We supply and service equipment for outpatient clinics, and our customers want air disinfection that can follow their patients from room to room.
We need a plasma air disinfection robot: an upright unit that one person pushes by hand, sold under our name.

1. Quantity and cost: 3,000 a year. We can pay 600 euros a unit, with tooling spread over the first 9,000.
2. Air: at least 500 m³/h at top speed, with all filters fitted. One pass must remove at least 65% of 1 µm droplets.
3. Room: the air that leaves holds no more than 0.1 mg/m³ of ozone. Noise is no more than 65 dB(A) at 1 m.
4. Mains: 220 V, no more than 110 W. It must take the detachable cord sets that we stock, which end in an IEC 60320 C13 connector.
5. Size, without the cord: no more than 550 mm across at any height and 1,150 mm high, to stand between bed and wall.
6. Mass: no more than 30 kg.
7. Standing: in use it must not tip on a 10° slope, whichever way it faces. Parked, it must neither roll nor turn.
8. Handling: where it is held, it takes a push of 100 N. It also takes a lift of 125 N at each of two hands, for door sills.
9. Safety: IP20 and IEC 60335-2-65. A finger pressed with 30 N against the air outlet must not reach moving parts. Opening the unit for cleaning must never expose live or moving parts.
10. Upkeep: one person with one screwdriver takes out everything that is washed or renewed.
11. Hygiene: the outside is wiped daily with disinfectant. Spray on the controls must not get in.

**Design reasoning**

### What the floor plan and the hands ask for

500 m³/h is 0.139 m³/s. I allow 200 Pa for the air path, so the air takes 28 W. Two hands lift 250 N, just over the 245 N that a 25 kg unit weighs. The 550 mm circle leaves only a column, so the stages are stacked and tipping decides the footprint.

### Stacking the air path

Air enters four low windows through foam prefilters. It rises through an electrostatic cassette and a carbon and catalyst panel, and a fan throws it out all round under the cap.

| Choice | Taken | Also weighed | Why that loses |
|---|---|---|---|
| Fan | on top, drawing | at the bottom, blowing | It would lower the mass centre by about 3.2 × 600 / 25 = 77 mm, but leaks round the cassette would blow out untreated air |
| Capture | charging wires, then close plates | wires between plates 28 mm apart | 14 collecting faces instead of 42 need 3 × 140 = 420 mm of plate. Less the 62 mm ioniser, the unit grows to about 1,220 mm |
| Castors | five | four on the same circle | see below |
| Load path | folded steel frame, thin shells | load-bearing mouldings | Heavy tools to pay off over 9,000 units; the frame needs few |
| Outlet guard | three equal segments | one slotted ring | A ring needs slides all round; one open-and-shut mould makes all three segments |

The 600 euro aim settles the last two rows.

### Five castors against tipping

The stems stand on a 170 mm radius and the wheels trail by 22 mm. At worst the tipping edge is 170 × cos 36° − 22 = 115.5 mm out. With the mass centre estimated 479 mm up, the unit tips at 13.6°. Four castors give 98 mm and 11.6°.

Drawn out by 140 mm, to the end of its guides, the 3.75 kg cassette moves the mass centre by 3.75 × 140 / 25 = 21 mm. Five castors then still give 11.2°, four only 9.2°. Every castor has a total-lock brake, so two pedals are within reach whichever way the wheels trail.

### Charging and collecting droplets

Fourteen 0.2 mm tungsten wires at 8 kV lie 14 mm from earthed plates. Above them, 21 plates at 4 kV alternate with earthed ones over gaps of 4.1 mm. That makes 42 gaps × 2 faces × 191 × 136 mm, or 2.1 m² after the rod holes; the droplets settle on the earthed half. I estimate that three quarters of 1 µm droplets are caught, still to be tested.

The wires' rails stand on ceramic insulators and end 11.4 mm from the case. Live rods leave through ribbed PBT bushings, and two leaf springs make contact when the cassette is home.

### A cassette that seals only at the end of its travel

The cassette's top must squeeze an 8 mm foam gasket by 2 mm. On level guides it would drag along the foam all the way in. The guides therefore rise by 2.5°, and the squeeze happens in the last 2 / tan 2.5° = 46 mm. Two steel standoffs stop the cassette.

One interlock senses the cassette and one the service cover; either stops fan and high voltage. The cover's switch trips 6 mm behind a 13 × 4 mm slot that admits a blade on the cover but no finger. Slots 7 mm wide in the deck below keep fingers out while an inlet grille is off. A hand could then still reach the high-voltage leads under that deck, so an earthed cover of 1 mm steel encloses them, from the module to their grommet. Its gaps are no wider than the slots, and it shuts just under half of one slot out of 57.

### Driving and hanging the fan

A bought 225 mm impeller with a direct-drive 24 V motor runs up to 2,500 rpm (262 rad/s). At 50% efficiency it needs 28 / 0.5 / 262 = 0.21 N m; the motor gives 0.23 rated and 0.3 peak. That is little margin, so airflow is tested first.

Fan and motor plate, 3.2 kg, hang on four springs of 1.1 N/mm. They bounce at √(4,400 / 3.2) / 2π = 6 Hz, below the running range of 17 to 42 Hz. Silicone mounts stop them after 0.9 mm sideways, 1.8 down and 1.2 up. The impeller has 3 mm of radial clearance round its inlet ring.

### Carrying the push and the lift

A 5 mm base plate carries four folded uprights, each on three screwed feet, and two decks tie them together. A 100 N push at 733 mm loads the feet with 100 × 636 mm = 64 N m. The ring handle overhangs the shell by 42 mm for the hands and is held by six M6 studs.

### What each family is made of

| Pieces | Material | Process | What that asks of the shape |
|---|---|---|---|
| Base plate | S235, 5 mm | laser, drill and tap, powder coat | flat, threads in the plate |
| Decks, tray, box, lead cover, flat plates | galvanised DX51D, 1 to 3 mm | laser, fold | relief beside tabs |
| Uprights | galvanised S350GD, 1.5 mm | blank, form | one sheet each |
| Cassette guides | galvanised DX51D, 1 mm | blank, form | one sheet each |
| Cassette case, end plate | aluminium 5052 | laser, fold | laps for rivets |
| Ioniser and collector plates | aluminium 5052, 0.8 mm | blank, polish | flat, rounded edges; 60,000 or more a year of each collector type |
| Inlet ring | aluminium 5052, 1 mm | spin, mill | round, open throat |
| Shells, grilles, handle, cap, console | ABS V0 | injection mould | draft; only the drum needs slides |
| Bushings | PBT-GF30 V0 | injection mould | ribs along the pull |
| Keypad, fan mounts | silicone | compression mould | undercuts that strip |
| Gaskets, prefilters, films | foam, PET | die cut | flat outlines |

Castors, fan, 150 W supply, high-voltage module, switches, sensor, display, wires, insulators, carbon panel and sealant are bought.

### Leads, building up and upkeep

Mains stays in a steel box under the inlet chamber. Signal leads rise on the left, except the air sensor's short one; high-voltage leads stay on the right. The fan and display cables pass the impeller in a conduit.

Building goes upward: base and castors, electrics, uprights, drum with bumper, reactor deck, fan deck, front shell, handle, fan with outlet guard, cap. Then the carbon panel, cassette and cover go in from the rear, and the inlet grilles last.

For upkeep, three screws free the cover and one the cassette; the carbon panel follows. Each prefilter lies behind a grille with one screw. All are cross-recess M4.

### Check against the brief

| Target | Verdict |
|---|---|
| 500 m³/h | to be tested; takes an estimated 0.21 of the motor's 0.23 N m. The 200 Pa behind it has to be worked out stage by stage |
| 65% of 1 µm droplets | to be tested; estimate 75% |
| Ozone, noise | to be tested. Air crosses the 30 mm catalyst panel in under 10 ms; if too much ozone passes, the panel must be thicker |
| 220 V, 110 W | to be tested; (80 fan + 15 module + 1 electronics) / 0.88 = 109 W, without the two relays' coils. If these take over 110 × 0.88 − 96 = 0.8 W, a more efficient supply is needed |
| C13 cord | met, C14 inlet |
| 550 × 1,150 mm | met: 430 over the handle, 470 over brake pedals swung outward; 1,002 high |
| 30 kg | met by estimate, 25 kg; to be weighed |
| 10° slope, parking | slope met by sum, 13.6°; parking met with two pedals down, as total-lock brakes hold wheel and swivel |
| Push and lift | strength to be tested; tipping under the push is open, see below |
| IP20, finger at 30 N | IP20 met by size: slots under 6 mm at the face, against a 12.5 mm probe. Finger: impeller 57 mm behind the guard's ribs; the guard's give is to be tested |
| IEC 60335-2-65 | to be tested |
| Nothing live or moving exposed | to be tested: two interlocks and a slotted deck. The inlet grilles have no interlock, so an earthed steel cover, screwed under the reactor deck, keeps hands from the insulated high-voltage leads behind them |
| One screwdriver | met, with a blade of 70 mm or more, to pass under the ring handle to the cover's upper screws |
| Wiping and spray | closed film over the controls. The gap of 1 mm round the console could let spray in, so a bead of silane-modified polymer sealant, laid once the console has snapped in, fills it. The bead's grip on ABS under daily wiping, and ABS against the clinics' disinfectants, are to be tested |
| 600 euros | not costed; parts, labour and tools have to be priced before release. Served by the mostly laser-cut frame, the repeated grilles and the simple moulds |

Weak spots:
- With its leading wheels blocked, the unit starts to tilt at 245 × 115.5 / 733 = 39 N. To stand against 100 N, its tipping edge would have to lie 100 × 733 / 245 = 299 mm out, beyond the 550 mm circle. Whether the 100 N is a strength load only has to be asked of the buyer. Over door sills the unit must be lifted, not pushed, and a notice on the cap's front, above the handle, says so.
- That load from the side stresses the uprights' feet to an estimated 210 MPa. DX51D guarantees no yield strength, so the uprights are of galvanised S350GD (350 / 210 = 1.7 times the stress). They are load-tested first, and whether this sheet takes their tight bends is to be tried.
- The spinning rotor raises the highest resonance to an estimated 14.5 Hz, so below √2 × 14.5 = 20.5 Hz the springs amplify that rocking instead of isolating it. The lowest speed has to rise to 20.5 × 60 = 1,230 rpm, or the springs must be softer.
- The buzzer sits in the electrical box and will sound muffled. If it can't be heard, it moves to the display board.

design.py (build123d, millimetres) builds the pieces and their assembly, and ends with product, the parts list, where each made piece names the folder of its shop programs. Its other words: bodies: what moves as one, the first standing still; joins: how the copies of a body hold; joints: a tree, each at 0 in the pose drawn; holds_by: the pair that keeps a setting, or hand, or load; stops: copies that meet at the end of a range; followers: pushed along until they touch; rolls: how it runs on the floor; springs: their two ends; cables: drawn only; order: each copy with the way it comes from, and how far; show: about six seconds of the product at work; along: threaded on before the wire is fixed; yearly: how many are made in a year; spec: the ratings, loads, sizes and flows of such a product; drives: what moves each axis. Part 1 of 4:

FILE: design.py
"""Plasma air disinfection robot. Air goes in low, rises through a two-stage electrostatic cassette and a carbon panel, and a fan throws it out under the cap."""

import math
from functools import cache

from build123d import *


WALL = 3  # mouldings
DRAFT = 1
SLOPE = math.tan(math.radians(DRAFT))
AXES, DIAGONALS = (0, 90, 180, 270), (45, 135, 225, 315)

# Castors and base plate
CASTOR_R, CASTOR_ANGLES, TRAIL, WHEEL_D, WHEEL_W, CASTOR_H = 170, range(-90, 270, 72), 22, 50, 20, 72
PEDAL_PIVOT, PEDAL_SWING = (-31, 55), 12  # every castor has a brake, so two pedals reach the bumper's edge after any push
BOSS_D, BOSS_H, BOSS_CHAMFER, SPIGOT_D, SPIGOT_H, STEM_D = 28, 19.2, 0.8, 16, 4.5, 10  # M10 castor stem
BASE_Z, BASE_T, BASE_R = 92, 5, 194.5
BASE_TOP = BASE_Z + BASE_T

# Bumper and drum
BUMPER_R, BUMPER_KNEE, BUMPER_TOP, BUMPER_BORE = 199, 150, 163, 177.9
BUMPER_BOSS_R, DRUM_LUG_R = 187, 186
SCALLOP_W, SCALLOP_Y = 76, 182  # recess for the mains inlet
DRUM_Z, DRUM_R, DRUM_KNEE, DRUM_TOP, DRUM_BORE, SPIGOT_TOP = 140, 177.2, 401, 407, 153.4, 412
DRUM_SLOPE = math.tan(math.radians(0.55))
WINDOW_Z, WINDOW_TOP, WINDOW_HALF, REBATE, PLAY = 187, 352, 115, 5, 0.4
LATCH_Y, LATCH_Z, LATCH_X, LATCH_T, LATCH_SEAT = 101, 326, 121, 2, 139.5  # a grille's screw, seen along its window's axis
CLIP_T, LATCH_HOLE = 0.6, 5

# Grilles and prefilters
SLOT_PITCH, SLOT_H, RIB_W = 12.6, 6, 4
INLET_ROWS, INLET_ROW_Z, INLET_COLUMNS, INLET_FIELD = 10, 215, 4, (-30.5, 30.5)
FIELD_HALF = (INLET_ROWS - 1) * SLOT_PITCH / 2
FIELD_Z = INLET_ROW_Z + FIELD_HALF
PRONG_Z, PRONG_H, PRONG_GRIP = (215, 305), 14, 4.5  # hook a grille behind the post opposite its screw
ARM_Z, ARM_L, ARM_T, ARM_SLIT, BARB_H, BARB_GRIP = 205, 40, 2.2, (1.2, 2.6), 12, 1.8  # the spring arm in its other edge
FRAME_R, FRAME_T, FRAME_H, FRAME_ARC = 165, 2.5, 122, 65
CATCH_Y, CATCH_W, CATCH_SEAT, CATCH_GRIP = 66, 8, FIELD_HALF + 2.5, 0.7  # four catches clip the prefilter's frame in
PAD_T, PAD_H, PAD_NOTCH = 8, 148, (9, 14)
BAND_R, BAND_T, BAND_COUNT, BAND_TAB_ANGLES, BAND_TAB_W = 177, 2.5, 3, (-54, -20, 20, 54), 16
BAND_Z, BAND_SEAM, BAND_PLAY, BAND_FOOT_R = 743.5, 2.5, 1.2, 169.7  # the segments' flanged feet lie in a groove of the ring handle
BAND_LAP, LAP_PLAY, LAP_LAND, BAND_RIB_T = 4, 0.3, 0.8, 1.5  # each reaches so many degrees behind the next, and has a rib behind each bar
LUG_R, LUG_W, LUG_NOSE = 162, 18, 8.2  # for a segment's clip nut
BAND_ARC = 360 / BAND_COUNT - math.degrees(BAND_SEAM / BAND_R)
OUTLET_ROWS, OUTLET_ROW_Z, OUTLET_COLUMNS, OUTLET_FIELD = 9, 782, 6, (-58, 52)
BAND_TURN = -90 - (sum(OUTLET_FIELD) + 360 / BAND_COUNT) / 2  # a blank post faces the front

# Middle shell, name plate and ring handle
WAIST_R, SLEEVE_R, STEP_Z, STEP_H, LAP, SEAM = 160, 173, 548, 5, 2, 0.5
LABEL_W, LABEL_H, LABEL_Z, LABEL_TAIL, LABEL_T = 160, 45, 564, 9, 0.5
RING_Z, RING_R, HOOP_W, HOOP_TOP, COLLAR_R, COLLAR_TOP = 712, 215, 13, 743, 181, 760
RING_BORE, RING_STUD_R, RING_STUD_ANGLES, DRAIN_D, RIM_R = 149, 159, range(0, 360, 60), 12, 1.2
GUSSET_T, GUSSET_Y, GUSSET_TOP, KERB_T, KERB_H, STUD_PAD = 1.2, 9.5, 742, 1.8, 8, 1.4  # a pad between two gussets at each stud
FENCE_T, FENCE_TOP, FENCE_LEAD = 2.3, 756, (0.6, 4)  # the inner wall of the groove for the outlet band
SHELL_FOOT, SHELL_TOP = DRUM_TOP + 0.8, RING_Z - SEAM  # the cover hangs from the decks, with a seam at each end
TONGUE_W, TONGUE_L, TONGUE_PLAY = 14, 4, 0.4  # the front shell stands in the drum, and the ring handle locks it there

# Cap and control panel
CAP_Z, CAP_R, CAP_KNEE, CAP_TOP, CROWN_R, CAP_BOSS_R = 904, 202, 956, 1002, 157, 190
NOTICE_W, NOTICE_H, NOTICE_Z = 140, 30, 914
DISH_SIZE, DISH_Y, DISH_DEPTH = (190, 140), 17, 9
PANEL_TILT = 28
PANEL = Plane(origin=(0, -132, 977), x_dir=(1, 0, 0)).rotated((PANEL_TILT, 0, 0))  # the console's underside
CONSOLE_SIZE, CONSOLE_T, OVERLAY_SIZE, FILM_T, SKIN_T = (192, 96), 2.5, (180, 88), 0.25, 0.125
SCREEN_SIZE, SCREEN_Y, DISPLAY_SIZE = (84, 38), 12, (92, 44)
KEY_SIZE, KEYS = (14, 8), [(side * x, y) for side in (-1, 1) for x, y in ((68, -27), (41, -27), (68, -6))]
KEY_ROOM, KEY_ROOM_H, KEY_WALL, KEY_WEB = 7, 4.6, 0.9, 0.8  # each key stands on a flat web over its switch
NUB_D, NUB_Z = 5, 2.6  # 0.1 over a PTS810 switch
EYE_AT, EYE_D = (-15, -27), 5  # window of the remote control's receiver
OPENING_SIZE, HOOK_Y, HOOK_W, HOOK_L = (168, 72), 24, 10, 11
KEYBOARD_SIZE, KEYBOARD_GAP, KEYBOARD_PLUG = (160, 76), 7.5, (-62, 16)
BOARD_T, BOARD_CORNER, BOARD_HOLE = 1.6, 2, 3.2
KEYBOARD_HOLES = [(side * x, y) for side in (-1, 1) for x, y in ((72, 30), (54, -15))]

# Frame
DECK_T, SHEET_T, LIGHT_T = 2, 1.5, 1
UPRIGHT_R, UPRIGHT_W, UPRIGHT_DEPTH, SHOULDER_DEPTH, UPRIGHT_ANGLES = 151, 30, 15, 19, (30, 150, 210, 330)
FOOT_L, FOOT_REACH, SIDE_FOOT_W = 18.5, 10.5, 15  # a foot on the web and one on each flange, each with its screw as close to the bend as a driver allows
FOOT_HOLES = [(FOOT_REACH, 0)] + [(SIDE_FOOT_W / 2 - SHOULDER_DEPTH, side * (UPRIGHT_W / 2 + FOOT_REACH)) for side in (-1, 1)]
DECK_Z, DECK_R, FAN_DECK_R = 440, 154.5, 168
GUARD_SLOT, GUARD_PITCH, GUARD_COUNT = (7, 50), (10, 54), (19, 3)  # keeps a finger from the cassette while a grille is off
TAB_DROP, TAB_HOLE, TAB_W, RELIEF = 24, 14, 20, 2
LOW_SCREW_X, LOW_TAB_Y, REAR_TABS = 30, 144, (117, 108)  # tabs that the service cover is screwed to
LOW_SCREW_Z, HIGH_SCREW_Z = DECK_Z - TAB_HOLE, RING_Z - TAB_HOLE
CLINCH_HOLE = {3: 4.2, 4: 5.4, 5: 6.4}  # self-clinching nuts
STANDOFF_HOLE = {3: 4.2, 4: 7.1, 5: 7.1}  # self-clinching standoffs
CLEAR = {3: 3.4, 4: 4.5, 5: 5.5}
LOOSE = {4: 5.5, 5: 6.6, 6: 8}  # where a moulding meets the frame
INSERT_D, INSERT_L, INSERT_HEAD_D, INSERT_HEAD_T = 6, 8, 8, 1  # M5; its head spans a loose hole, so the screw clamps no plastic
COARSE = {3: 0.5, 4: 0.7, 5: 0.8, 6: 1, 10: 1.5}  # ISO 261 pitches
TOOTHED, TOOTHED_T = {4: (8, 4.3), 5: (10, 5.3), 10: (18, 10.5)}, 0.8  # DIN 6798 washers, tightened
RIVET_HOLE, GROMMET_HOLE, TRUNK_HOLE = 3.1, 16, 24
GROMMET_BORE, TRUNK_BORE = 12, 19  # the trunk's grommets and the conduit let a plug pass beside a cable
DECK_GROMMETS, TRUNK, RISER = [(70, -123), (-70, -123)], (-138.5, 0), (-132, 26)
CONDUIT_D, CONDUIT_WALL, CONDUIT_Z, CONDUIT_L = 20, 1, RING_Z - 10, 212  # takes the cables past the impeller
TAPE_T, TAPE_W = 4, 10

# Electrical bay
FLOOR_R, FLOOR_TAPE, FLOOR_SQUEEZE, SLOT_PLAY = 177.5, (6, 5), 1.5, 0.5  # the floor shuts the inlet chamber off from the bay under it
FLOOR_TOP = DRUM_Z - FLOOR_TAPE[1] + FLOOR_SQUEEZE
FLOOR_SCREWS = [(-25, 163), (25, 163)]
BOX_HALF, BOX_FRONT, BOX_REAR, BOX_H, BOX_FLANGE = 75, -137, 177, FLOOR_TOP - SHEET_T - BASE_TOP, 15
VENT_SIZE, VENT_PITCH, VENT_COUNT, VENT_Y = (3, 22), 7, 28, -17  # for heat and the buzzer; in the box's sides, where nothing can fall in
LID_Y, LID_SIZE, HATCH_SIZE = 11, (146, 290), (134, 260)  # lid, board and supply come out through an inlet window
LID_SCREWS = [(sx * 45, LID_Y + sy * 138) for sx in (-1, 1) for sy in (-1, 1)]
BOX_SCREWS = [(side * 84, y) for side in (-1, 1) for y in (-95, 120)]
LEAD_X, LEAD_Y = 98, 98  # leads leave by the box's sides and rise through the floor, so the lid is free of them
FLOOR_GROMMETS = [(-LEAD_X, LEAD_Y), (LEAD_X, LEAD_Y)]
INLET_CUTOUT, INLET_Z = (47.5, 27.5), 115  # IEC 60320 C14 module with switch and fuse
SUPPLY_SIZE, SUPPLY_AT, SUPPLY_HOLES = (97, 159, 30), (-10, -36), [(0, -39), (0, 39)]
MAIN_SIZE, MAIN_AT, SPACER_H = (110, 80), (-10, 98), 6
MAIN_HOLES = [(sx * 50, sy * 35) for sx in (-1, 1) for sy in (-1, 1)]
SOCKETS = {"supply": (-8, -31), "fan": (-32, -6), "display": (-32, 7), "cover": (-47, 7), "cassette": (-17, 7), "module": (25, 2), "sensor": (32, 14)}
EARTH_AT, BOND_AT = (58, 158), (72, 120)
SENSOR_AT, SENSOR_SIZE, SENSOR_HOLES, SENSOR_LUG_T = (115, 0), (44, 53, 22), [(0, -32), (0, 32)], 2  # screwed from above, through an inlet window

# Carbon panel
CARBON_SIZE, CARBON_Y, CARBON_PLAY, STRAP_SIZE = (204, 214, 30), 2, (2, 1.5), (50, 30, 12)
SEAL_T, SEAL_W, SEAL_SQUEEZE = 6, 6, 1.5
CARBON_Z = RING_Z - DECK_T - SEAL_T + SEAL_SQUEEZE - CARBON_SIZE[2]
TRAY_REAR, TRAY_WINDOW, TRAY_WINDOW_Y, TRAY_RIVET_X, TRAY_RAMP_W = 103, (186, 192), -1, 113, 100

# Reactor cassette
CASE_H, SIDE_T, END_T, PLATE_T, SPACER_D, ROD_HOLE = 216, 1, 1.2, 0.8, 7, 4.2
GASKET_T, GASKET_SQUEEZE, GASKET_W = 8, 2, 8  # between the cassette's top and the tray
GASKET_Z = CARBON_Z - LIGHT_T - GASKET_T
CASSETTE_Z = GASKET_Z + GASKET_SQUEEZE - SIDE_T - CASE_H
INCLINE, TRACK_Z = 2.5, 4  # the cassette climbs its guides, and meets the gasket only in the last 46 of its way
TRACK = Pos(0, 0, TRACK_Z) * Rot(-INCLINE, 0, 0)  # the underside of its feet
# Ioniser: two rows of wires at 8 kV lie across the rising air, 14 from the earthed plates. Corona starts at 6.2 kV.
CHANNELS, CHANNEL_W, IONISER_SIZE, IONISER_Z, TIE_Y, TIE_Z, TIE_L = 7, 28, (149, 62), 35, 50, 60, 212
RAIL_T, RAIL_H, RAIL_Z, RAIL_END, RAIL_HOLE, BRIDGE_W = 1, 26, 30, 2.6, 2, 1.5  # a rail's ends stand 11.4 from the case
WIRE_D, LOOP_R, SPRING_WIRE, SPRING_COILS, SPRING_L = 0.2, 1.6, 0.4, 15, 18  # a spring is 12 long when free, and pulls with 3.3 N
# Collector: every other plate is at 4 kV, over gaps of 4.1. Its 2.1 square metres catch about three quarters of 1 micron droplets a pass.
PLATE_PAIRS, PLATE_Z, SPACER_L, ROD_CLEAR, EARTH_ROD_L, LIVE_ROD_L = 21, 140, 9, 18, 230, 265
PLATE_SIZE, LIVE_PLATE_SIZE = (199, 140, 14), (191, 136, 12)  # with their corner radii; the earthed plates reach the case's sides, and leave no lane
END_PLATE_PLAY, END_PLATE_NOTCH = 0.5, (5, 11.5)
RODS = [(44, -48), (74, 32)]  # live rods from a plate's middle, each with one opposite; the first takes the contact
PITCH, PLATE_PITCH = CHANNEL_W + PLATE_T, (SPACER_L + PLATE_T) / 2
CASE_X = (CHANNELS * PITCH - PLATE_T) / 2 + SIDE_T  # outside of the sides
CASE_Y = 108  # inside of the ends; the stack is built on the front, and has room to come out 3.8 longer or shorter
FACE_Y = CASE_Y + END_T
INSULATOR_D, INSULATOR_CORE, INSULATOR_L, INSULATOR_THREAD, INSULATOR_X = 22, 12, 20, 6.5, 2 * PITCH  # 40 of creepage
BUSHING_D, BUSHING_WALL, BUSHING_FLANGE, BUSHING_H, BUSHING_HUB, BUSHING_RIB, BUSHING_RIBS = 40, 2, 3, 14, 9, 4, (9, 15)  # over 45 of creepage on each side
BUSHING_NOSE, BUSHING_LEAD = 1, 0.4  # its spigot's tapered nose stays in the case's hole even when the springs are solid
HUB_REACH = END_T + PLATE_PITCH - PLATE_T  # of a bushing, from the outside of the case
BUSHING_SPRING = {"wire": 0.8, "outer": 6.4, "active_coils": 4.5, "free_length": 11, "fitted_length": 7}  # 18 N keeps both bushings of a live rod seated
ROD_CAP_L, ROD_CAP_WALL, DOME_GRIP = 20, 1.5, 4.2
RAIL_Y = CASE_Y - INSULATOR_L  # outside of the rails
CASE_LAP, CASE_RIVET_Y, CASE_RIVET_Z, TOP_RIVET_Z = 18, 98, 40, CASE_H - 8
CASE_FOOT, FOOT_SPAN, SKID_L, SKID_ANGLE = 7.5, (-76, 86), 6, 15
TOP_FLANGE, NOSE_L, TOP_LIP_L, NOSE_ANGLE = (208, 14), 10, 7, 20
LIP_Y, TOE_L, TOE_ANGLE, EAR_X, EAR_H = 84, 6, 30, (55, 90), 30
PULL_Z, PULL_W, PULL_T, PULL_RIVET_Z = 478, 17, 3, (492, 508)
GUIDE_L, GUIDE_RIVET_X, RIVET_Y, FLARE_L, FLARE_ANGLE = 132, 119, 35, 8, 25
GUIDE_GAP, GUIDE_PLAY, GUIDE_LEG_W, RAMP_L = 3, 0.8, 20, 14
STOP_X, STOP_L = 88, 22  # two standoffs stop the cassette, so that no shove reaches its switch or its contacts
STOPS = [(side * STOP_X, -FACE_Y - STANDOFF_HOLE[4] / 2) for side in (-1, 1)]
CONTACT_T, CONTACT_W, CONTACT_L, CONTACT_REACH, CONTACT_POST_L, FEED_HEAD, DOME_H = 0.4, 12, 28, 6.4, 60, (7, 4), 8
CONTACTS = [(x, -FACE_Y - BUSHING_H - head - CONTACT_REACH) for x, head in ((0, FEED_HEAD[1]), (RODS[0][0], DOME_H))]  # 8 kV and 4 kV
MODULE_X, MODULE_HOLE_Y, MODULE_GAP = 121, 45, 8
LEAD_COVER_X, LEAD_COVER_H, LEAD_COVER_TURN, LEAD_COVER_TABS = (105, 126), 39, -23, [(98, -70), (133, -46)]  # on axes turned to lie along the high-voltage leads
LEAD_COVER_SCREWS = [tuple(Vector(*spot).rotate(Axis.Z, LEAD_COVER_TURN))[:2] for spot in LEAD_COVER_TABS]
SWITCH_SIZE, SWITCH_HOLES, SWITCH_GAP = (28, 20, 10.3), [(-11.1, 5.15), (11.1, -5.15)], 14
SWITCH_X, COVER_SWITCH_X, SWITCH_TIP, PLUNGER_D, PLUNGER_L = -44, -30, 13.25, 5, 18
PLUNGER_RANGE = (-2.25, 4.75)  # a door switch sits 2.25 past its trip point and 2.25 short of its bottom, and needs no setting
PLUNGER = Pos(0, SWITCH_TIP, SWITCH_SIZE[2] / 2) * Rot(-90, 0, 0)  # its tip, pressed in
CASSETTE_SWITCH = Pos(SWITCH_X, -FACE_Y - SWITCH_TIP, DECK_Z - DECK_T + SWITCH_GAP)
SHIELD_SIZE, SHIELD_SLOT, SHIELD_GAP, BLADE_SIZE = (84, 30), (13, 4), 1.5, (8, 1.5)
COVER_SWITCH_Y = LOW_TAB_Y - DECK_T - SHIELD_GAP - PLUNGER_RANGE[1] - SWITCH_TIP
COVER_SWITCH = Pos(COVER_SWITCH_X, COVER_SWITCH_Y, DECK_Z - SWITCH_GAP) * Rot(0, 180, 0)

# Fan
MOUTH_R, NOZZLE_R, NOZZLE_H, NOZZLE_GAP, NOZZLE_FLANGE_R, NOZZLE_STUD_R = 93, 72, 83, 3, 110, 104
PILLAR_R, PILLAR_AF, PILLAR_THREAD = 140, 12, 17
PILOT_L, PILOT_PROUD, PILOT_HOLE = 30, 14, 6.4  # studs centre the head plate before the impeller meets the inlet ring
HEAD_Z, HEAD_R, MOTOR_Z, MOTOR_PLATE_W, MOTOR_PLATE_T = 905, 197, 896, 232, 3
# Fan and motor plate, 3.2 kg, hang on four springs of 1.1 N/mm: they bounce at 6 Hz and rock at 6 and 11, and the fan runs from 17 to 42.
MOUNT_SPRING = {"wire": 1.1, "outer": 16, "active_coils": 3.5, "free_length": 18.6, "fitted_length": 11.5}
MOUNT_R, MOUNT_L, MOUNT_D, MOUNT_NECK, MOUNT_FLANGE, MOUNT_PILOT = 125, 25, 18, 13, 1.5, 13.6
MOUNT_PLAY, MOUNT_TRAVEL = 0.9, (-1.8, 1.2)  # then the rubber stops the fan, before its impeller reaches the inlet ring
IMPELLER_R, BLADES, MOTOR_PCD = 112.5, 7, 58  # 225 mm motorised impeller, four M4 on 58
FAN_PLUG_AT, FAN_PLUG_SIZE, FAN_PLUG_HOLE = (-58, 38), (26, 10, 9), 6.5

ON_FLOOR = (Align.CENTER, Align.CENTER, Align.MIN)
HANGING = (Align.CENTER, Align.CENTER, Align.MAX)


def polar(radius, angle):
    return radius * math.cos(math.radians(angle)), radius * math.sin(math.radians(angle))


def around(radius, angles):
    return [polar(radius, angle) for angle in angles]


def shifted(origin, spots):
    return [(origin[0] + x, origin[1] + y) for x, y in spots]


def outline(points, plane=Plane.XY):
    """A closed sketch through (x, y) or (x, y, corner radius)."""
    with BuildSketch(plane) as sketch:
        Polygon(*[p[:2] for p in points], align=None)
        for x, y, radius in (p for p in points if len(p) > 2):
            fillet(sketch.vertices().sort_by_distance((x, y, 0))[0], radius)
    return sketch.sketch


def folded(points, thickness, plane=Plane.XZ, radius=None):
    """Section of a bent sheet: one face runs through the points and the metal lies on its left."""
    radius = radius or thickness
    ways = [(Vector(b) - Vector(a)).normalized() for a, b in zip(points, points[1:])]
    near, far = [], []
    for point, before, after in zip(points, ways[:1] + ways, ways + ways[-1:]):
        across = Vector(-before.Y - after.Y, before.X + after.X) * thickness / (1 + before.dot(after))
        turn = before.cross(after).Z
        radii = [[], []] if abs(turn) < 1e-6 else [[radius + thickness], [radius]][:: 1 if turn > 0 else -1]
        near.append((*point, *radii[0]))
        far.append((point[0] + across.X, point[1] + across.Y, *radii[1]))
    return outline(near + far[::-1], plane)


def ring_section(inner, outer, bottom, top):
    return outline([(inner, bottom), (outer, bottom), (outer, top), (inner, top)], Plane.XZ)


def arc_plane(arc):
    """Where a revolve through this angle starts if it is to lie about +X."""
    return Rot(0, 0, -arc / 2)


def drum_radius(z, inside=0.0):
    return DRUM_R - (z - DRUM_Z) * DRUM_SLOPE - inside


def drum_section(outer, inner, bottom, top):
    """A layer of the drum's cone, between two depths under its outside."""
    return outline([(drum_radius(bottom, inner), bottom), (drum_radius(bottom, outer), bottom), (drum_radius(top, outer), top), (drum_radius(top, inner), top)], Plane.XZ)


def slot_field(radius, rows, first_z, columns, field):
    """The slots of a grille that lies about +X, drafted for a core that leaves along -X."""
    with BuildPart() as slots:
        for z in (first_z + row * SLOT_PITCH for row in range(rows)):
            inner, outer = SLOT_H / 2 + 0.4, SLOT_H / 2 - 0.3
            revolve(outline([(radius - 6, z - inner), (radius + 3, z - outer), (radius + 3, z + outer), (radius - 6, z + inner)], Plane.XZ), Axis.Z)
        with BuildSketch() as bays:
            for column in range(columns):
                half_rib = math.degrees(RIB_W / 2 / radius)
                step = (field[1] - field[0]) / columns
                (x0, y0), (x1, y1) = polar(radius, field[0] + column * step + half_rib), polar(radius, field[0] + (column + 1) * step - half_rib)
                back, front = min(x0, x1) - 20, radius + 10
                Polygon((back, y0 - (x0 - back) * SLOPE), (front, y0 + (front - x0) * SLOPE), (front, y1 - (front - x1) * SLOPE), (back, y1 + (x1 - back) * SLOPE), align=None)
        extrude(bays.sketch, CAP_TOP, mode=Mode.INTERSECT)
    return slots.part


# ---------------------------------------------------------------- base and frame


def base_holes():
    """The base plate's holes: clear ones by diameter and tapped ones by thread."""
    clear = {
        SPIGOT_D + 0.3: around(CASTOR_R, CASTOR_ANGLES),
        LOOSE[5]: around(BUMPER_BOSS_R, UPRIGHT_ANGLES),
        CLEAR[4]: [EARTH_AT],
        CLEAR[3]: shifted(SUPPLY_AT, SUPPLY_HOLES),
    }
    tapped = {
        5: [tuple(Vector(UPRIGHT_R + x, y).rotate(Axis.Z, angle))[:2] for x, y in FOOT_HOLES for angle in UPRIGHT_ANGLES],
        4: BOX_SCREWS,
        3: shifted(MAIN_AT, MAIN_HOLES),
    }
    return clear, tapped


def make_base_plate():
    with BuildPart() as plate:
        with BuildSketch():
            Circle(BASE_R)
            with Locations((0, BOX_REAR + 20)):
                RectangleRounded(SCALLOP_W + 24, 40, 3, mode=Mode.SUBTRACT)
            for holes in base_holes():
                for diameter, spots in holes.items():
                    with Locations(*spots):
                        Circle(diameter / 2, mode=Mode.SUBTRACT)
        extrude(amount=BASE_T)
    return plate.part


def make_castor_boss():
    with BuildPart() as boss:
        Cylinder(BOSS_D / 2, BOSS_H, align=HANGING)
        Cylinder(SPIGOT_D / 2, SPIGOT_H, align=ON_FLOOR)
        rims = boss.edges().filter_by(GeomType.CIRCLE).group_by(Axis.Z)
        chamfer(rims[0] + rims[-1], BOSS_CHAMFER)
        Hole(STEM_D / 2)
    return boss.part


def upright_section(depth, plane, play=0):
    half = UPRIGHT_W / 2 + play
    return folded([(-depth - play, -half), (play, -half), (play, half), (-depth - play, half)], SHEET_T + 2 * play, plane, SHEET_T - play)


def make_upright():
    """It stands on three feet. The reactor deck lies on the shoulders of its flanges, and the fan deck on their ends."""
    start, web, flange = 6, UPRIGHT_W / 2 - 2 * SHEET_T, UPRIGHT_W / 2 - SHEET_T
    with BuildPart() as upright:
        for depth, deck in ((SHOULDER_DEPTH, DECK_Z), (UPRIGHT_DEPTH, RING_Z)):
            extrude(upright_section(depth, Plane.XY.offset(start)), deck - DECK_T - BASE_TOP - start, dir=(0, 0, 1))
        extrude(folded([(-SHEET_T, 10), (-SHEET_T, 0), (FOOT_L, 0)], SHEET_T), web - 1, both=True)
        side_foot = extrude(folded([(flange, 10), (flange, 0), (UPRIGHT_W / 2 + FOOT_L, 0)], SHEET_T, Plane.YZ.offset(-SHOULDER_DEPTH)), SIDE_FOOT_W, dir=(1, 0, 0))
        mirror(side_foot, about=Plane.XZ)
        with Locations(*FOOT_HOLES):
            Cylinder(CLEAR[5] / 2, 10, mode=Mode.SUBTRACT)
        with Locations(*[Pos(0, 0, z - BASE_TOP) * Rot(0, 90, 0) for z in (LOW_SCREW_Z, HIGH_SCREW_Z)]):
            Cylinder(CLEAR[5] / 2, 10, mode=Mode.SUBTRACT)
    return upright.part


def deck_tab(place, width, holes, notch_width=None, notch_depth=2 * DECK_T + RELIEF, drop=TAB_DROP):
    """A tab folded down from a deck's rim; its outer face lies at the place's x = 0. Gives the notch and the tab."""
    with BuildPart() as notch:
        with Locations((-notch_depth, 0)):
            Box(80, notch_width or width + 2 * RELIEF, 10, align=(Align.MIN, Align.CENTER, Align.CENTER))
    with BuildPart() as tab:
        extrude(folded([(0, -drop), (0, 0), (-notch_depth - 1, 0)], DECK_T), width / 2, both=True)
        for y, diameter in holes:
            with Locations(Pos(0, y, -TAB_HOLE) * Rot(0, 90, 0)):
                Cylinder(diameter / 2, 10, mode=Mode.SUBTRACT)
    return place * notch.part, place * tab.part


def upright_tabs(notch_depth):
    places = [Rot(0, 0, angle) * Pos(UPRIGHT_R - SHEET_T, 0) for angle in UPRIGHT_ANGLES]
    return [deck_tab(place, UPRIGHT_W - 4 * SHEET_T, [(0, CLINCH_HOLE[5])], UPRIGHT_W + 1, notch_depth) for place in places]


def switch_screws(switch):
    return [switch * Pos(x, y) for x, y in SWITCH_HOLES]


def make_reactor_deck():
    """Its rear tab takes the screws of cassette and cover, and shields the cover's switch."""
    tabs = upright_tabs(UPRIGHT_DEPTH - SHEET_T + 1)
    tabs.append(deck_tab(Pos(0, LOW_TAB_Y) * Rot(0, 0, 90), SHIELD_SIZE[0], [(-x, CLINCH_HOLE[4]) for x in (0, LOW_SCREW_X)], drop=SHIELD_SIZE[1]))
    holes = {
        GROMMET_HOLE: DECK_GROMMETS,
        TRUNK_HOLE: [TRUNK],
        RIVET_HOLE: [(sx * GUIDE_RIVET_X, sy * RIVET_Y) for sx in (-1, 1) for sy in (-1, 1)],
        STANDOFF_HOLE[4]: [(MODULE_X, side * MODULE_HOLE_Y) for side in (-1, 1)] + STOPS,
        STANDOFF_HOLE[3]: [tuple(spot.position)[:2] for spot in switch_screws(CASSETTE_SWITCH) + switch_screws(COVER_SWITCH)],
        CLEAR[4]: CONTACTS,
        CLINCH_HOLE[4]: LEAD_COVER_SCREWS,
        4: [BOND_AT],
    }
    with BuildPart() as deck:
        with BuildSketch():
            Circle(DECK_R)
            with GridLocations(*GUARD_PITCH, *GUARD_COUNT):
                SlotOverall(GUARD_SLOT[1], GUARD_SLOT[0], rotation=90, mode=Mode.SUBTRACT)
            for diameter, spots in holes.items():
                with Locations(*spots):
                    Circle(diameter / 2, mode=Mode.SUBTRACT)
        extrude(amount=-DECK_T)
        for notch, tab in tabs:
            add(notch, mode=Mode.SUBTRACT)
            add(tab)
        with BuildSketch(Plane(Pos(0, 0, -DECK_Z) * COVER_SWITCH * PLUNGER)):
            RectangleRounded(*SHIELD_SLOT, 1)
        extrude(amount=PLUNGER_L, mode=Mode.SUBTRACT)
    return deck.part


def make_lead_cover():
    """An earthed trough under the reactor deck. It keeps hands from the high-voltage leads while an inlet grille is off."""
    left, right = LEAD_COVER_X
    tabs = [(left - 13, -LIGHT_T), (left, -LIGHT_T), (left, -9)], [(right, -9), (right, -LIGHT_T), (right + 13, -LIGHT_T)]
    with BuildPart() as trough:
        extrude(folded([(left, -4), (left, -LEAD_COVER_H), (right, -LEAD_COVER_H), (right, -4)], LIGHT_T), DECK_R, both=True)
        for (_, y), tab in zip(LEAD_COVER_TABS, tabs):
            extrude(folded(tab, LIGHT_T, Plane.XZ.offset(-y)), 7, both=True)
        with Locations(*LEAD_COVER_TABS):
            Cylinder(CLEAR[4] / 2, 10, mode=Mode.SUBTRACT)
    with BuildPart() as cover:  # it reaches from the module to the drum's neck
        add(Rot(0, 0, LEAD_COVER_TURN) * trough.part)
        split(bisect_by=Plane.XZ.offset(MODULE_HOLE_Y - 6))
        Cylinder(DRUM_BORE - 1.5, 100, mode=Mode.INTERSECT)
        with Locations((MODULE_X, 0, -14)):  # room for the module's lug and screw
            Box(30, 2 * MODULE_HOLE_Y + 14, 20, align=ON_FLOOR, mode=Mode.SUBTRACT)
    return cover.part


def make_fan_deck():
    tabs = upright_tabs(2 * DECK_T + RELIEF)
    for side in (-1, 1):
        tabs.append(deck_tab(Pos(side * REAR_TABS[0], REAR_TABS[1]) * Rot(0, 0, 90), TAB_W, [(0, CLINCH_HOLE[4])]))
    holes = {
        2 * MOUTH_R: [(0, 0)],
        TRUNK_HOLE: [RISER],
        RIVET_HOLE: [(sx * TRAY_RIVET_X, sy * RIVET_Y) for sx in (-1, 1) for sy in (-1, 1)],
        4: around(NOZZLE_STUD_R, DIAGONALS),
        6: around(PILLAR_R, AXES) + around(RING_STUD_R, RING_STUD_ANGLES),
    }
    with BuildPart() as deck:
        with BuildSketch():
            Circle(FAN_DECK_R)
            for diameter, spots in holes.items():
                with Locations(*spots):
                    Circle(diameter / 2, mode=Mode.SUBTRACT)
        extrude(amount=-DECK_T)
        for notch, tab in tabs:
            add(notch, mode=Mode.SUBTRACT)
            add(tab)
    return deck.part


def make_electrical_box():
    bend, middle, length = 2 * LIGHT_T, (BOX_FRONT + BOX_REAR) / 2, BOX_REAR - BOX_FRONT
    hat = [(BOX_HALF + BOX_FLANGE, LIGHT_T), (BOX_HALF, LIGHT_T), (BOX_HALF, BOX_H)]
    with BuildPart() as box:
        extrude(folded(hat + [(-x, z) for x, z in hat[::-1]], LIGHT_T, Plane.XZ.offset(-middle)), length / 2 - bend - 0.5, both=True)
        extrude(folded([(BOX_REAR, 0.3), (BOX_REAR, BOX_H), (BOX_FRONT, BOX_H), (BOX_FRONT, 0.3)], LIGHT_T, Plane.YZ), BOX_HALF - bend - 0.5, both=True)
        with BuildSketch():
            with Locations((-BOX_HALF - BOX_FLANGE, BOX_REAR), (BOX_HALF + BOX_FLANGE, BOX_REAR)):
                Rectangle(15, 15, rotation=45)
            with Locations(*BOX_SCREWS):
                Circle(CLEAR[4] / 2)
            with Locations((0, LID_Y)):
                RectangleRounded(*HATCH_SIZE, 5)
            with Locations(*LID_SCREWS, *FLOOR_SCREWS):
                Circle(CLINCH_HOLE[4] / 2)
        extrude(amount=BOX_H, mode=Mode.SUBTRACT)
        with BuildSketch(Plane.XZ.offset(-BOX_REAR)), Locations((0, INLET_Z - BASE_TOP)):
            RectangleRounded(*INLET_CUTOUT, 2)
        extrude(amount=LIGHT_T, mode=Mode.SUBTRACT)
        with BuildSketch(Plane.YZ):
            with Locations((LEAD_Y, BOX_H / 2)):
                Circle(TRUNK_HOLE / 2)
            with Locations((VENT_Y, BOX_H / 2)), GridLocations(VENT_PITCH, 1, VENT_COUNT, 1):
                SlotOverall(VENT_SIZE[1], VENT_SIZE[0], rotation=90)
        extrude(amount=BOX_HALF, both=True, mode=Mode.SUBTRACT)
    return box.part


def make_chamber_floor():
    holes = {CLEAR[4]: LID_SCREWS + FLOOR_SCREWS, TRUNK_HOLE: FLOOR_GROMMETS, CLINCH_HOLE[3]: shifted(SENSOR_AT, SENSOR_HOLES)}
    slot = upright_section(SHOULDER_DEPTH, Plane.XY, SLOT_PLAY)
    with BuildPart() as floor:
        with BuildSketch():
            Circle(FLOOR_R)
            with Locations((0, LID_Y)):
                RectangleRounded(*HATCH_SIZE, 5, mode=Mode.SUBTRACT)
            for diameter, spots in holes.items():
                with Locations(*spots):
                    Circle(diameter / 2, mode=Mode.SUBTRACT)
            with Locations(*[Rot(0, 0, angle) * Pos(UPRIGHT_R, 0) for angle in UPRIGHT_ANGLES]):
                add(slot, mode=Mode.SUBTRACT)
        extrude(amount=SHEET_T)
    return floor.part


def make_box_lid():
    with BuildPart() as lid:
        with BuildSketch():
            with Locations((0, LID_Y)):
                RectangleRounded(*LID_SIZE, 5)
            with Locations(*LID_SCREWS):
                Circle(CLEAR[4] / 2, mode=Mode.SUBTRACT)
        extrude(amount=LIGHT_T)
    return lid.part


def make_cassette_guide():
    """A rising channel on two legs. Its ramp picks the cassette's foot up from the deck, its rail carries it, and its lip keeps it from tipping."""
    edge, web, knee = CASE_X + 2.5, CASE_X + CASE_FOOT + GUIDE_PLAY + LIGHT_T, GUIDE_L / 2 + 2
    track, legs = Pos(0, 0, CASSETTE_Z - DECK_Z) * TRACK, (-RIVET_Y, RIVET_Y)
    with BuildPart() as channel:
        extrude(folded([(edge, GUIDE_GAP), (web, GUIDE_GAP), (web, 0), (edge, 0)], LIGHT_T), GUIDE_L / 2, both=True)
        for z, length, angle in ((GUIDE_GAP, FLARE_L, FLARE_ANGLE), (-LIGHT_T, RAMP_L, -FLARE_ANGLE)):
            run, rise = polar(length, angle)
            extrude(folded([(knee - 4, z), (knee, z), (knee + run, z + rise)], LIGHT_T, Plane.YZ.offset(edge)), web - edge - 2, dir=(1, 0, 0))
            flare = Plane(origin=(edge, knee, z)).rotated((angle, 0, 0))
            extrude(outline([(0, 2), (2.5, length), (0, length)], flare), LIGHT_T, dir=flare.z_dir, mode=Mode.SUBTRACT)
        with Locations(*[(web, y, GUIDE_GAP / 2) for y in legs]):
            Box(3 * CASE_FOOT, GUIDE_LEG_W + 2 * RELIEF, 2 * GUIDE_GAP, align=HANGING, mode=Mode.SUBTRACT)
    with BuildPart() as guide:
        for y in legs:
            extrude(folded([(web, 30), (web, 0), (GUIDE_RIVET_X + 6, 0)], LIGHT_T, Plane.XZ.offset(-y)), GUIDE_LEG_W / 2, both=True)
        split(bisect_by=Plane(track).offset(GUIDE_GAP / 2), keep=Keep.BOTTOM)
        with Locations(*[(GUIDE_RIVET_X, y) for y in legs]):
            Hole(RIVET_HOLE / 2)
        add(track * channel.part)
    return guide.part


def other_hand(piece):
    with BuildPart() as mirrored:
        add(piece)
        mirror(about=Plane.YZ, mode=Mode.REPLACE)
    return mirrored.part


def make_left_cassette_guide():
    return other_hand(make_cassette_guide())


def gasket(inside, outside, thickness):
    with BuildPart() as seal:
        with BuildSketch():
            RectangleRounded(*outside, 3)
            RectangleRounded(*inside, 8, mode=Mode.SUBTRACT)
        extrude(amount=thickness)
    return seal.part


def make_cassette_gasket():
    """It is stuck under the tray, so that the fan draws only through the cassette."""
    return gasket(TRAY_WINDOW, [side + 2 * GASKET_W for side in TRAY_WINDOW], GASKET_T)


def make_filter_gasket():
    """It is stuck to the carbon panel's rim, and renewed with it."""
    outside = [side - 2 for side in CARBON_SIZE[:2]]
    return gasket([side - 2 * SEAL_W for side in outside], outside, SEAL_T)


def make_filter_tray():
    """The panel goes in low. The flares centre it, and the ramp lifts its gasket against the fan deck."""
    side, front = CARBON_SIZE[0] / 2 + CARBON_PLAY[0] + LIGHT_T, CARBON_SIZE[1] / 2 - CARBON_Y + CARBON_PLAY[1] + LIGHT_T
    height, knee, (run, rise) = RING_Z - DECK_T - CARBON_Z, TRAY_REAR + 3, polar(FLARE_L, FLARE_ANGLE)
    hanger = [(side, -LIGHT_T), (side, height - LIGHT_T), (TRAY_RIVET_X + 6, height - LIGHT_T)]
    trough = [(-side, height - 6), (-side, -LIGHT_T), (side, -LIGHT_T), (side, height - 6)]
    with BuildPart() as flare:
        extrude(folded([(side, TRAY_REAR), (side, knee), (side + rise, knee + run)], LIGHT_T, Plane.XY.offset(4)), height - 10, dir=(0, 0, 1))
        mirror(about=Plane.YZ)
    with BuildPart() as tray:
        extrude(folded(trough, LIGHT_T, Plane.XZ.offset(-TRAY_REAR)), TRAY_REAR + front - 2.5, dir=(0, -1, 0))
        extrude(folded([(-x, z) for x, z in hanger[::-1]] + hanger, LIGHT_T), RIVET_Y + 12, both=True)
        extrude(folded([(-front, 9), (-front, -LIGHT_T), (0, -LIGHT_T)], LIGHT_T, Plane.YZ), side - 8, both=True)
        extrude(folded([(0, -LIGHT_T), (knee, -LIGHT_T), (knee + run, -LIGHT_T - rise)], LIGHT_T, Plane.YZ), TRAY_RAMP_W / 2, both=True)
        add(flare.part)
        with BuildSketch():
            with Locations((0, TRAY_WINDOW_Y)):
                RectangleRounded(*TRAY_WINDOW, 8)
            with GridLocations(2 * TRAY_RIVET_X, 2 * RIVET_Y, 2, 2):
                Circle(RIVET_HOLE / 2)
        extrude(amount=height + 1, both=True, mode=Mode.SUBTRACT)
    return tray.part


def nozzle_line():
    """The air side of the inlet ring, from its open throat to its flange."""
    return [(NOZZLE_R, NOZZLE_H), (NOZZLE_R, NOZZLE_H - 22), (MOUTH_R - 2, 0), (NOZZLE_FLANGE_R, 0)]


def make_inlet_ring():
    with BuildPart() as ring:
        revolve(folded(nozzle_line(), LIGHT_T, radius=3), Axis.Z)
        with Locations(*around(NOZZLE_STUD_R, DIAGONALS)):
            Hole(CLEAR[4] / 2)
    return ring.part


def make_pillar():
    length = HEAD_Z - RING_Z
    with BuildPart() as pillar:
        with BuildSketch():
            RegularPolygon(PILLAR_AF / 2, 6, major_radius=False)
        extrude(amount=length)
        for end in (Plane.XY.offset(length), Plane.XY.rotated((180, 0, 0))):
            with Locations(end):
                Cylinder(3, PILLAR_THREAD, align=HANGING, mode=Mode.SUBTRACT)
                Cylinder(2.5, PILLAR_THREAD + 4, align=HANGING, mode=Mode.SUBTRACT)
    return pillar.part


def make_conduit():
    with BuildPart() as conduit:
        Cylinder(CONDUIT_D / 2, CONDUIT_L, align=ON_FLOOR)
        Hole(CONDUIT_D / 2 - CONDUIT_WALL)
    return conduit.part


def make_motor_plate():
    """Its breadth gives the inertia that keeps the impeller's whirl under the lowest speed."""
    with BuildPart() as plate:
        with BuildSketch():
            RectangleRounded(MOTOR_PLATE_W, MOTOR_PLATE_W, 20)
            Circle(16, mode=Mode.SUBTRACT)
            with Locations(FAN_PLUG_AT):  # room for the plug's clip
                Circle(FAN_PLUG_HOLE, mode=Mode.SUBTRACT)
            with Locations(*around(MOTOR_PCD / 2, DIAGONALS)):
                Circle(CLEAR[4] / 2, mode=Mode.SUBTRACT)
            with Locations(*around(MOUNT_R, DIAGONALS)):
                Circle(STANDOFF_HOLE[5] / 2, mode=Mode.SUBTRACT)
        extrude(amount=MOTOR_PLATE_T)
    return plate.part


def make_rubber_mount():
    """It is buttoned into the head plate and seats a spring. The standoff hangs free in it; its bore and its two ends are the fan's stops."""
    bore, neck, pilot, seat = STANDOFF_HOLE[5] / 2 + MOUNT_PLAY, MOUNT_NECK / 2, MOUNT_PILOT / 2, MOUNT_FLANGE
    plate = MOTOR_Z - HEAD_Z - SHEET_T
    bottom, top = plate + MOTOR_PLATE_T + MOUNT_TRAVEL[1], plate + MOUNT_L - 2 * seat + MOUNT_TRAVEL[0]
    button = [(bore, bottom), (neck - 0.3, bottom), (neck + 0.7, -SHEET_T - 1), (neck + 0.7, -SHEET_T), (neck, -SHEET_T), (neck, 0)]
    sleeve = [(MOUNT_D / 2, 0), (MOUNT_D / 2, seat), (pilot, seat), (pilot, 2 * seat), (pilot - 0.7, 2 * seat + 0.7), (pilot - 1, top), (bore, top)]
    with BuildPart() as mount:
        revolve(outline(button + sleeve, Plane.XZ), Axis.Z)
        chamfer(mount.edges().group_by(Axis.Z)[0].sort_by(SortBy.RADIUS)[0], 0.4)
    return mount.part


def make_mount_spring():
    return coil_spring(MOUNT_SPRING)


def band_places():
    return [Rot(0, 0, BAND_TURN + k * 360 / BAND_COUNT) for k in range(BAND_COUNT)]


def band_screws():
    return [polar(LUG_R, BAND_TURN + k * 360 / BAND_COUNT) for k in range(BAND_COUNT)]


def make_head_plate():
    holes = [
        (PILOT_HOLE, around(PILLAR_R, AXES)), (MOUNT_NECK, around(MOUNT_R, DIAGONALS)), (LOOSE[5], around(CAP_BOSS_R, DIAGONALS)),
        (TRUNK_HOLE, [RISER, (0, 0)]), (FAN_PLUG_HOLE, [FAN_PLUG_AT]), (CLEAR[4], band_screws()),
    ]
    with BuildPart() as plate:
        with BuildSketch():
            Circle(HEAD_R)
            for diameter, spots in holes:
                with Locations(*spots):
                    Circle(diameter / 2, mode=Mode.SUBTRACT)
            for angle in BAND_TAB_ANGLES:  # the inner tabs locate a segment, the outer ones stand askew in longer slots
                with Locations(*[place * Rot(0, 0, angle) * Pos(BAND_R - BAND_T / 2 - 0.1, 0) for place in band_places()]):
                    RectangleRounded(BAND_T + 1, BAND_TAB_W + (5 if abs(angle) > 30 else 1.2), 0.8, mode=Mode.SUBTRACT)
        extrude(amount=SHEET_T)
    return plate.part


# ---------------------------------------------------------------- reactor cassette


def ioniser_places():
    return [(k - CHANNELS / 2) * PITCH for k in range(1, CHANNELS)]


def wire_places():
    return [(k + 0.5 - CHANNELS / 2) * PITCH for k in range(CHANNELS)]


def collector_places():
    """From the case's front, which faces the first: live and earthed plates in turn. The end plate follows the last."""
    return [(k + 1) * PLATE_PITCH - PLATE_T / 2 - CASE_Y for k in range(2 * PLATE_PAIRS - 1)]


def rod_places(live):
    """The x and z of the collector's four live rods, or of its four earthed ones, their mirror image."""
    return [(way * x * (1 if live else -1), PLATE_Z + way * z) for way in (1, -1) for x, z in RODS]


def case_end(way, holes):
    """An end of the case, toward +Y, with flanges that lap the sides. Its lip steers the air on to the wires."""
    x, relief, (run, rise) = CASE_X + END_T, 2.5 * END_T, polar(TOE_L, TOE_ANGLE)
    holes = holes + [((side * INSULATOR_X, RAIL_Z), CLEAR[4]) for side in (-1, 1)]
    holes += [((way * rx, z), diameter) for live, diameter in ((True, BUSHING_D), (False, ROD_HOLE)) for rx, z in rod_places(live)]
    face = Plane.XZ.offset(-FACE_Y)
    with BuildPart() as end:
        extrude(folded([(x, FACE_Y - CASE_LAP), (x, FACE_Y), (-x, FACE_Y), (-x, FACE_Y - CASE_LAP)], END_T, Plane.XY.offset(relief)), CASE_H - relief, dir=(0, 0, 1))
        extrude(folded([(LIP_Y - run, rise), (LIP_Y, 0), (FACE_Y, 0), (FACE_Y, TOE_L)], END_T, Plane.YZ), x - 4 * END_T, both=True)
        with Locations((0, 0, CASE_H)):  # room for the bends of the top
            Box(2 * x, TOP_FLANGE[0] + 1, 1.5 * SIDE_T, align=HANGING, mode=Mode.SUBTRACT)
        with BuildSketch(face):
            for spot, diameter in holes:
                with Locations(spot):
                    Circle(diameter / 2)
        extrude(amount=END_T, mode=Mode.SUBTRACT)
        with Locations(*[Pos(0, CASE_RIVET_Y, z) * Rot(0, 90, 0) for z in (CASE_RIVET_Z, TOP_RIVET_Z)]):
            Cylinder(RIVET_HOLE / 2, 2 * x, mode=Mode.SUBTRACT)
    return end.part


def make_case_front():
    return case_end(-1, [((0, RAIL_Z), BUSHING_D)])


def make_case_back():
    return case_end(1, [((0, z - CASSETTE_Z), RIVET_HOLE) for z in PULL_RIVET_Z])


def make_case_side():
    """Its foot slants as the guide does, and ends in front in a tapered, upturned skid."""
    inner, tip, (front, rear), (run, rise) = CASE_X - SIDE_T, CASE_X + CASE_FOOT, FOOT_SPAN, polar(SKID_L, SKID_ANGLE)
    knee = front - 3
    with BuildPart() as foot:
        extrude(folded([(inner, 6), (inner, 0), (tip, 0)], SIDE_T, Plane.XZ.offset(-front)), rear - front, dir=(0, 1, 0))
        extrude(folded([(knee - run, rise), (knee, 0), (front + 2, 0)], SIDE_T, Plane.YZ.offset(tip)), CASE_FOOT - 2, dir=(-1, 0, 0))
        skid = Plane(origin=(tip, knee, 0)).rotated((-SKID_ANGLE, 0, 0))
        extrude(outline([(0, -1), (-2.5, -SKID_L), (0, -SKID_L)], skid), SIDE_T, dir=skid.z_dir, mode=Mode.SUBTRACT)
    with BuildPart() as side:
        with BuildSketch(Plane.YZ.offset(inner)):
            Rectangle(2 * (CASE_Y - END_T - 0.2), CASE_H, align=(Align.CENTER, Align.MIN))
            with Locations(*[(sy * CASE_RIVET_Y, z) for sy in (-1, 1) for z in (CASE_RIVET_Z, TOP_RIVET_Z)]):
                Circle(RIVET_HOLE / 2, mode=Mode.SUBTRACT)
            with Locations((-TIE_Y, TIE_Z), (TIE_Y, TIE_Z)):
                Circle(ROD_HOLE / 2, mode=Mode.SUBTRACT)
        extrude(amount=SIDE_T)
        split(bisect_by=Plane(TRACK).offset(3 * SIDE_T))
        add(TRACK * foot.part)
    return side.part


def make_left_case_side():
    return other_hand(make_case_side())


def make_case_top():
    """One smooth face for the gasket. Its nose and the lip of its window slope under the foam, and its ears keep the carbon panel in."""
    x, (length, drop) = CASE_X + END_T, TOP_FLANGE
    nose, bar, ear = -FACE_Y - 1, TRAY_WINDOW_Y + TRAY_WINDOW[1] / 2, FACE_Y + 2.5 * SIDE_T
    with BuildPart() as top:
        extrude(folded([(-x, -drop), (-x, 0), (x, 0), (x, -drop)], SIDE_T), length / 2, both=True)
        run, fall = polar(NOSE_L, NOSE_ANGLE)
        extrude(folded([(nose - run, -fall), (nose, 0), (FACE_Y, 0)], SIDE_T, Plane.YZ), x - 1.5 * SIDE_T, both=True)
        for side in (-1, 1):
            extrude(folded([(bar, 0), (ear, 0), (ear, EAR_H)], SIDE_T, Plane.YZ.offset(side * EAR_X[0])), EAR_X[1] - EAR_X[0], dir=(side, 0, 0))
        fillet(top.edges().filter_by(Axis.Y).group_by(Axis.Z)[-1], 8)
        fillet(top.edges().filter_by(Axis.X).group_by(Axis.Z)[0], 3)
        with BuildSketch(), Locations((0, TRAY_WINDOW_Y)):
            RectangleRounded(*TRAY_WINDOW, 1)
        extrude(amount=SIDE_T, mode=Mode.SUBTRACT)
        run, fall = polar(TOP_LIP_L, NOSE_ANGLE)
        extrude(folded([(bar - RELIEF - run, -fall), (bar - RELIEF, 0), (bar + RELIEF, 0)], SIDE_T, Plane.YZ), TRAY_WINDOW[0] / 2 - RELIEF, both=True)
        with Locations(*[Pos(0, side * CASE_RIVET_Y, TOP_RIVET_Z - CASE_H) * Rot(0, 90, 0) for side in (-1, 1)]):
            Cylinder(RIVET_HOLE / 2, 3 * x, mode=Mode.SUBTRACT)
    return top.part

def make_ioniser_plate():
    with BuildPart() as plate:
        with BuildSketch():
            RectangleRounded(*IONISER_SIZE, 4)
            with Locations(*[(side * TIE_Y, TIE_Z - IONISER_Z) for side in (-1, 1)]):
                Circle(ROD_HOLE / 2, mode=Mode.SUBTRACT)
        extrude(amount=PLATE_T / 2, both=True)
    return plate.part


def stack_plate(blank, thickness, live):
    """It is clamped on four rods, one toward each corner, and stands clear of the other four."""
    with BuildPart() as plate:
        with BuildSketch():
            add(blank)
            for rods, diameter in ((live, ROD_HOLE), (not live, ROD_CLEAR)):
                with Locations(*[(x, z - PLATE_Z) for x, z in rod_places(rods)]):
                    Circle(diameter / 2, mode=Mode.SUBTRACT)
        extrude(amount=thickness / 2, both=True)
    return plate.part


def make_collector_plate():
    return stack_plate(RectangleRounded(*PLATE_SIZE), PLATE_T, live=False)


def make_live_plate():
    return stack_plate(RectangleRounded(*LIVE_PLATE_SIZE), PLATE_T, live=True)


def make_end_plate():
    """The last earthed plate reaches the case's top, and shuts the air out of the room that is left for the stack's nuts."""
    x, low, high = CASE_X - SIDE_T - END_PLATE_PLAY, -PLATE_SIZE[1] / 2, CASE_H - END_PLATE_PLAY - PLATE_Z
    neck, shoulder = x - END_PLATE_NOTCH[0], high - END_PLATE_NOTCH[1]
    half = [(x, low, 4), (x, shoulder, 1), (neck, shoulder, 2), (neck, high, 1)]
    return stack_plate(outline(half + [(-px, *rest) for px, *rest in half[::-1]]), END_T, live=False)


def coil_spring(sizes):
    with BuildPart() as spring:
        Cylinder(sizes["outer"] / 2, sizes["fitted_length"], align=ON_FLOOR)
        Hole(sizes["outer"] / 2 - sizes["wire"])
    return spring.part


def make_bushing_spring():
    return coil_spring(BUSHING_SPRING)


def make_cross_rail():
    """Wires and springs are hooked round the bridges between its small holes and its edges."""
    with BuildPart() as rail:
        with BuildSketch():
            RectangleRounded(2 * (wire_places()[-1] + RAIL_END), RAIL_H, 2)
            with GridLocations(PITCH, RAIL_H - 2 * BRIDGE_W - RAIL_HOLE, CHANNELS, 2):
                Circle(RAIL_HOLE / 2, mode=Mode.SUBTRACT)
            with GridLocations(INSULATOR_X, 1, 3, 1):
                Circle(ROD_HOLE / 2, mode=Mode.SUBTRACT)
        extrude(amount=RAIL_T)
    return rail.part


def bushing_section():
    """A cup on a spigot, whose hub reaches in to the collector's outermost plate."""
    rim, hub, crown, foot = BUSHING_D / 2, BUSHING_HUB / 2, BUSHING_H - BUSHING_RIB, -HUB_REACH
    ceiling, skirt, tip = crown - BUSHING_WALL, rim - BUSHING_WALL, -END_T - BUSHING_NOSE
    spigot = [(skirt, tip), (rim - 0.2 - BUSHING_LEAD, tip), (rim - 0.2, -END_T), (rim - 0.15, 0)]
    inside = [(ROD_HOLE / 2, BUSHING_H), (ROD_HOLE / 2 + 0.2, foot), (hub - 0.2, foot), (hub, ceiling), (skirt - 0.2, ceiling), *spigot]
    outside = [(rim + BUSHING_FLANGE, 0), (rim + BUSHING_FLANGE - 0.1, BUSHING_WALL), (rim, BUSHING_WALL), (rim - 0.2, crown, 1.5), (hub, crown), (hub - 0.1, BUSHING_H)]
    return inside, outside


def make_bushing():
    """Its flange lies on the outside of the case. Ribs inside and out lengthen the way from its hub to the case."""
    inside, outside = bushing_section()
    crown = BUSHING_H - BUSHING_RIB
    ribs = [(radius, crown, BUSHING_H) for radius in BUSHING_RIBS] + [(sum(BUSHING_RIBS) / 2, crown - BUSHING_WALL, crown - BUSHING_WALL - BUSHING_RIB)]
    with BuildPart() as bushing:
        revolve(outline(inside + outside, Plane.XZ), Axis.Z)
        for radius, root, tip in ribs:
            revolve(outline([(radius - 0.6, root), (radius + 0.6, root), (radius + 0.5, tip), (radius - 0.5, tip)], Plane.XZ), Axis.Z)
    return bushing.part


def make_contact_spring():
    with BuildPart() as spring:
        extrude(folded([(-7, 0), (CONTACT_REACH, 0), (CONTACT_REACH, CONTACT_L)], CONTACT_T, Plane.YZ, radius=4 * CONTACT_T), CONTACT_W / 2, both=True)
        fillet(spring.edges().filter_by(Axis.Y).group_by(Axis.Z)[-1] + spring.edges().filter_by(Axis.Z).group_by(Axis.Y)[0], 4)
        Hole(CLEAR[4] / 2)
    return spring.part


def make_cassette_pull():
    """It is springy enough to take up the scatter between the lock screw and the stops."""
    with BuildPart() as pull:
        extrude(folded([(FACE_Y, PULL_RIVET_Z[1] + 8), (FACE_Y, PULL_Z), (LOW_TAB_Y, PULL_Z), (LOW_TAB_Y, LOW_SCREW_Z - 9)], PULL_T, Plane.YZ, radius=4), PULL_W / 2, both=True)
        ends = pull.edges().filter_by(Axis.Y).group_by(Axis.Z)
        fillet(ends[0] + ends[-1], 4)
        with BuildSketch(Plane.XZ):
            with Locations(*[(0, z) for z in PULL_RIVET_Z]):
                Circle(RIVET_HOLE / 2)
            with Locations((0, LOW_SCREW_Z)):
                Circle(LOOSE[4] / 2)
        extrude(amount=-DECK_R, mode=Mode.SUBTRACT)
    return pull.part


# ---------------------------------------------------------------- shells


@cache
def bumper_body(inside=0):
    """The bumper's outer form, or the room so far inside it."""
    skirt = BUMPER_R - (BUMPER_KNEE - BASE_Z) * SLOPE * 0.8
    shoulder = [(skirt - inside, BUMPER_KNEE - inside / 2, 10 - inside), (BUMPER_BORE + 2 - inside * 2 / 3, BUMPER_TOP - inside * 0.8)]
    with BuildPart() as body:
        revolve(outline([(0, BASE_Z), (BUMPER_R - inside, BASE_Z), *shoulder, (0, shoulder[-1][1])], Plane.XZ), Axis.Z)
        half, back = SCALLOP_W / 2 + inside / 2, SCALLOP_Y - inside
        scallop = outline([(-half, back, 5 + inside), (half, back, 5 + inside), (half + 20, back + 30), (-half - 20, back + 30)], Plane.XY.offset(BASE_Z))
        extrude(scallop, BUMPER_TOP - BASE_Z, dir=(0, 0, 1), taper=-0.6, mode=Mode.SUBTRACT)
    return body.part


def make_bumper():
    with BuildPart() as room:
        add(bumper_body(WALL))
        for angle in UPRIGHT_ANGLES:
            add(Rot(0, 0, angle) * tied_boss(BUMPER_BOSS_R, BASE_TOP + INSERT_HEAD_T, BUMPER_TOP), mode=Mode.SUBTRACT)
        with Locations(*[(x, y, DRUM_Z + WALL) for x, y in around(DRUM_LUG_R, DIAGONALS)]):
            Cone(4, 4.3, 20, align=ON_FLOOR, mode=Mode.SUBTRACT)
            Cylinder(1.7, 11.5, align=ON_FLOOR)
    with BuildPart() as bumper:
        add(bumper_body())
        add(room.part, mode=Mode.SUBTRACT)
        with Locations((0, 0, BUMPER_KNEE)):
            Cylinder(BUMPER_BORE, 30, align=ON_FLOOR, mode=Mode.SUBTRACT)
        half, top = INLET_CUTOUT[0] / 2 + 4, INLET_Z + INLET_CUTOUT[1] / 2 + 4
        notch = outline([(-half - 3, BASE_Z), (half + 3, BASE_Z), (half, top, 3), (-half, top, 3)], Plane.XZ.offset(-BOX_REAR))
        extrude(notch, 10, dir=(0, 1, 0), mode=Mode.SUBTRACT)
    return bumper.part


def tied_boss(radius, bottom, top):
    """A long boss for an M5 insert at this radius on +X, cored all the way and tied outward by a rib."""
    grow = (top - bottom) * SLOPE * 0.55
    with BuildPart() as boss:
        with Locations((radius, 0, bottom)):
            Cone(4.8, 4.8 + grow, top - bottom, align=ON_FLOOR)
        extrude(outline([(-0.55, bottom + 1), (0.55, bottom + 1), (0.55 + grow, top), (-0.55 - grow, top)], Plane.YZ.offset(radius)), 16, dir=(1, 0, 0))
        revolve(outline([(radius, bottom), (radius + 3, bottom), (radius + 3, bottom + 9), (radius + 3 - grow, top), (radius, top)], Plane.XZ), Axis((radius, 0, 0), (0, 0, 1)), mode=Mode.SUBTRACT)
    return boss.part


@cache
def drum_room():
    """The inside of the drum, up through its neck."""
    knee = DRUM_KNEE - 2
    with BuildPart() as room:
        neck = [(WAIST_R + 0.5, DRUM_TOP - WALL), (DRUM_BORE + 0.2, DRUM_TOP - WALL), (DRUM_BORE, SPIGOT_TOP), (0, SPIGOT_TOP)]
        revolve(outline([(0, DRUM_Z), (drum_radius(DRUM_Z, WALL), DRUM_Z), (drum_radius(knee, WALL), knee, 6), *neck], Plane.XZ), Axis.Z)
    return room.part


def window_plan(half, edge_x, slope, near=110, far=DRUM_R + 10):
    """Plan of a window or a grille about +X; it is this wide at edge_x and opens outward by the slope."""
    return [(near, -half - (near - edge_x) * slope), (far, -half - (far - edge_x) * slope), (far, half + (far - edge_x) * slope), (near, half + (near - edge_x) * slope)]


def window_edge(z):
    """Where a window's side meets the inside of the drum."""
    return math.sqrt(drum_radius(z, WALL) ** 2 - WINDOW_HALF**2)


@cache
def drum_window():
    """What one slide takes out of the drum's wall: the opening, and a rebate above and below it."""
    with BuildPart() as window:
        revolve(drum_section(-5, WALL / 2, WINDOW_Z, WINDOW_TOP), Axis.Z)
        revolve(drum_section(-5, WALL, WINDOW_Z + REBATE, WINDOW_TOP - REBATE), Axis.Z)
        extrude(outline(window_plan(WINDOW_HALF, window_edge(WINDOW_TOP), SLOPE)), DRUM_TOP, dir=(0, 0, 1), mode=Mode.INTERSECT)
    return window.part
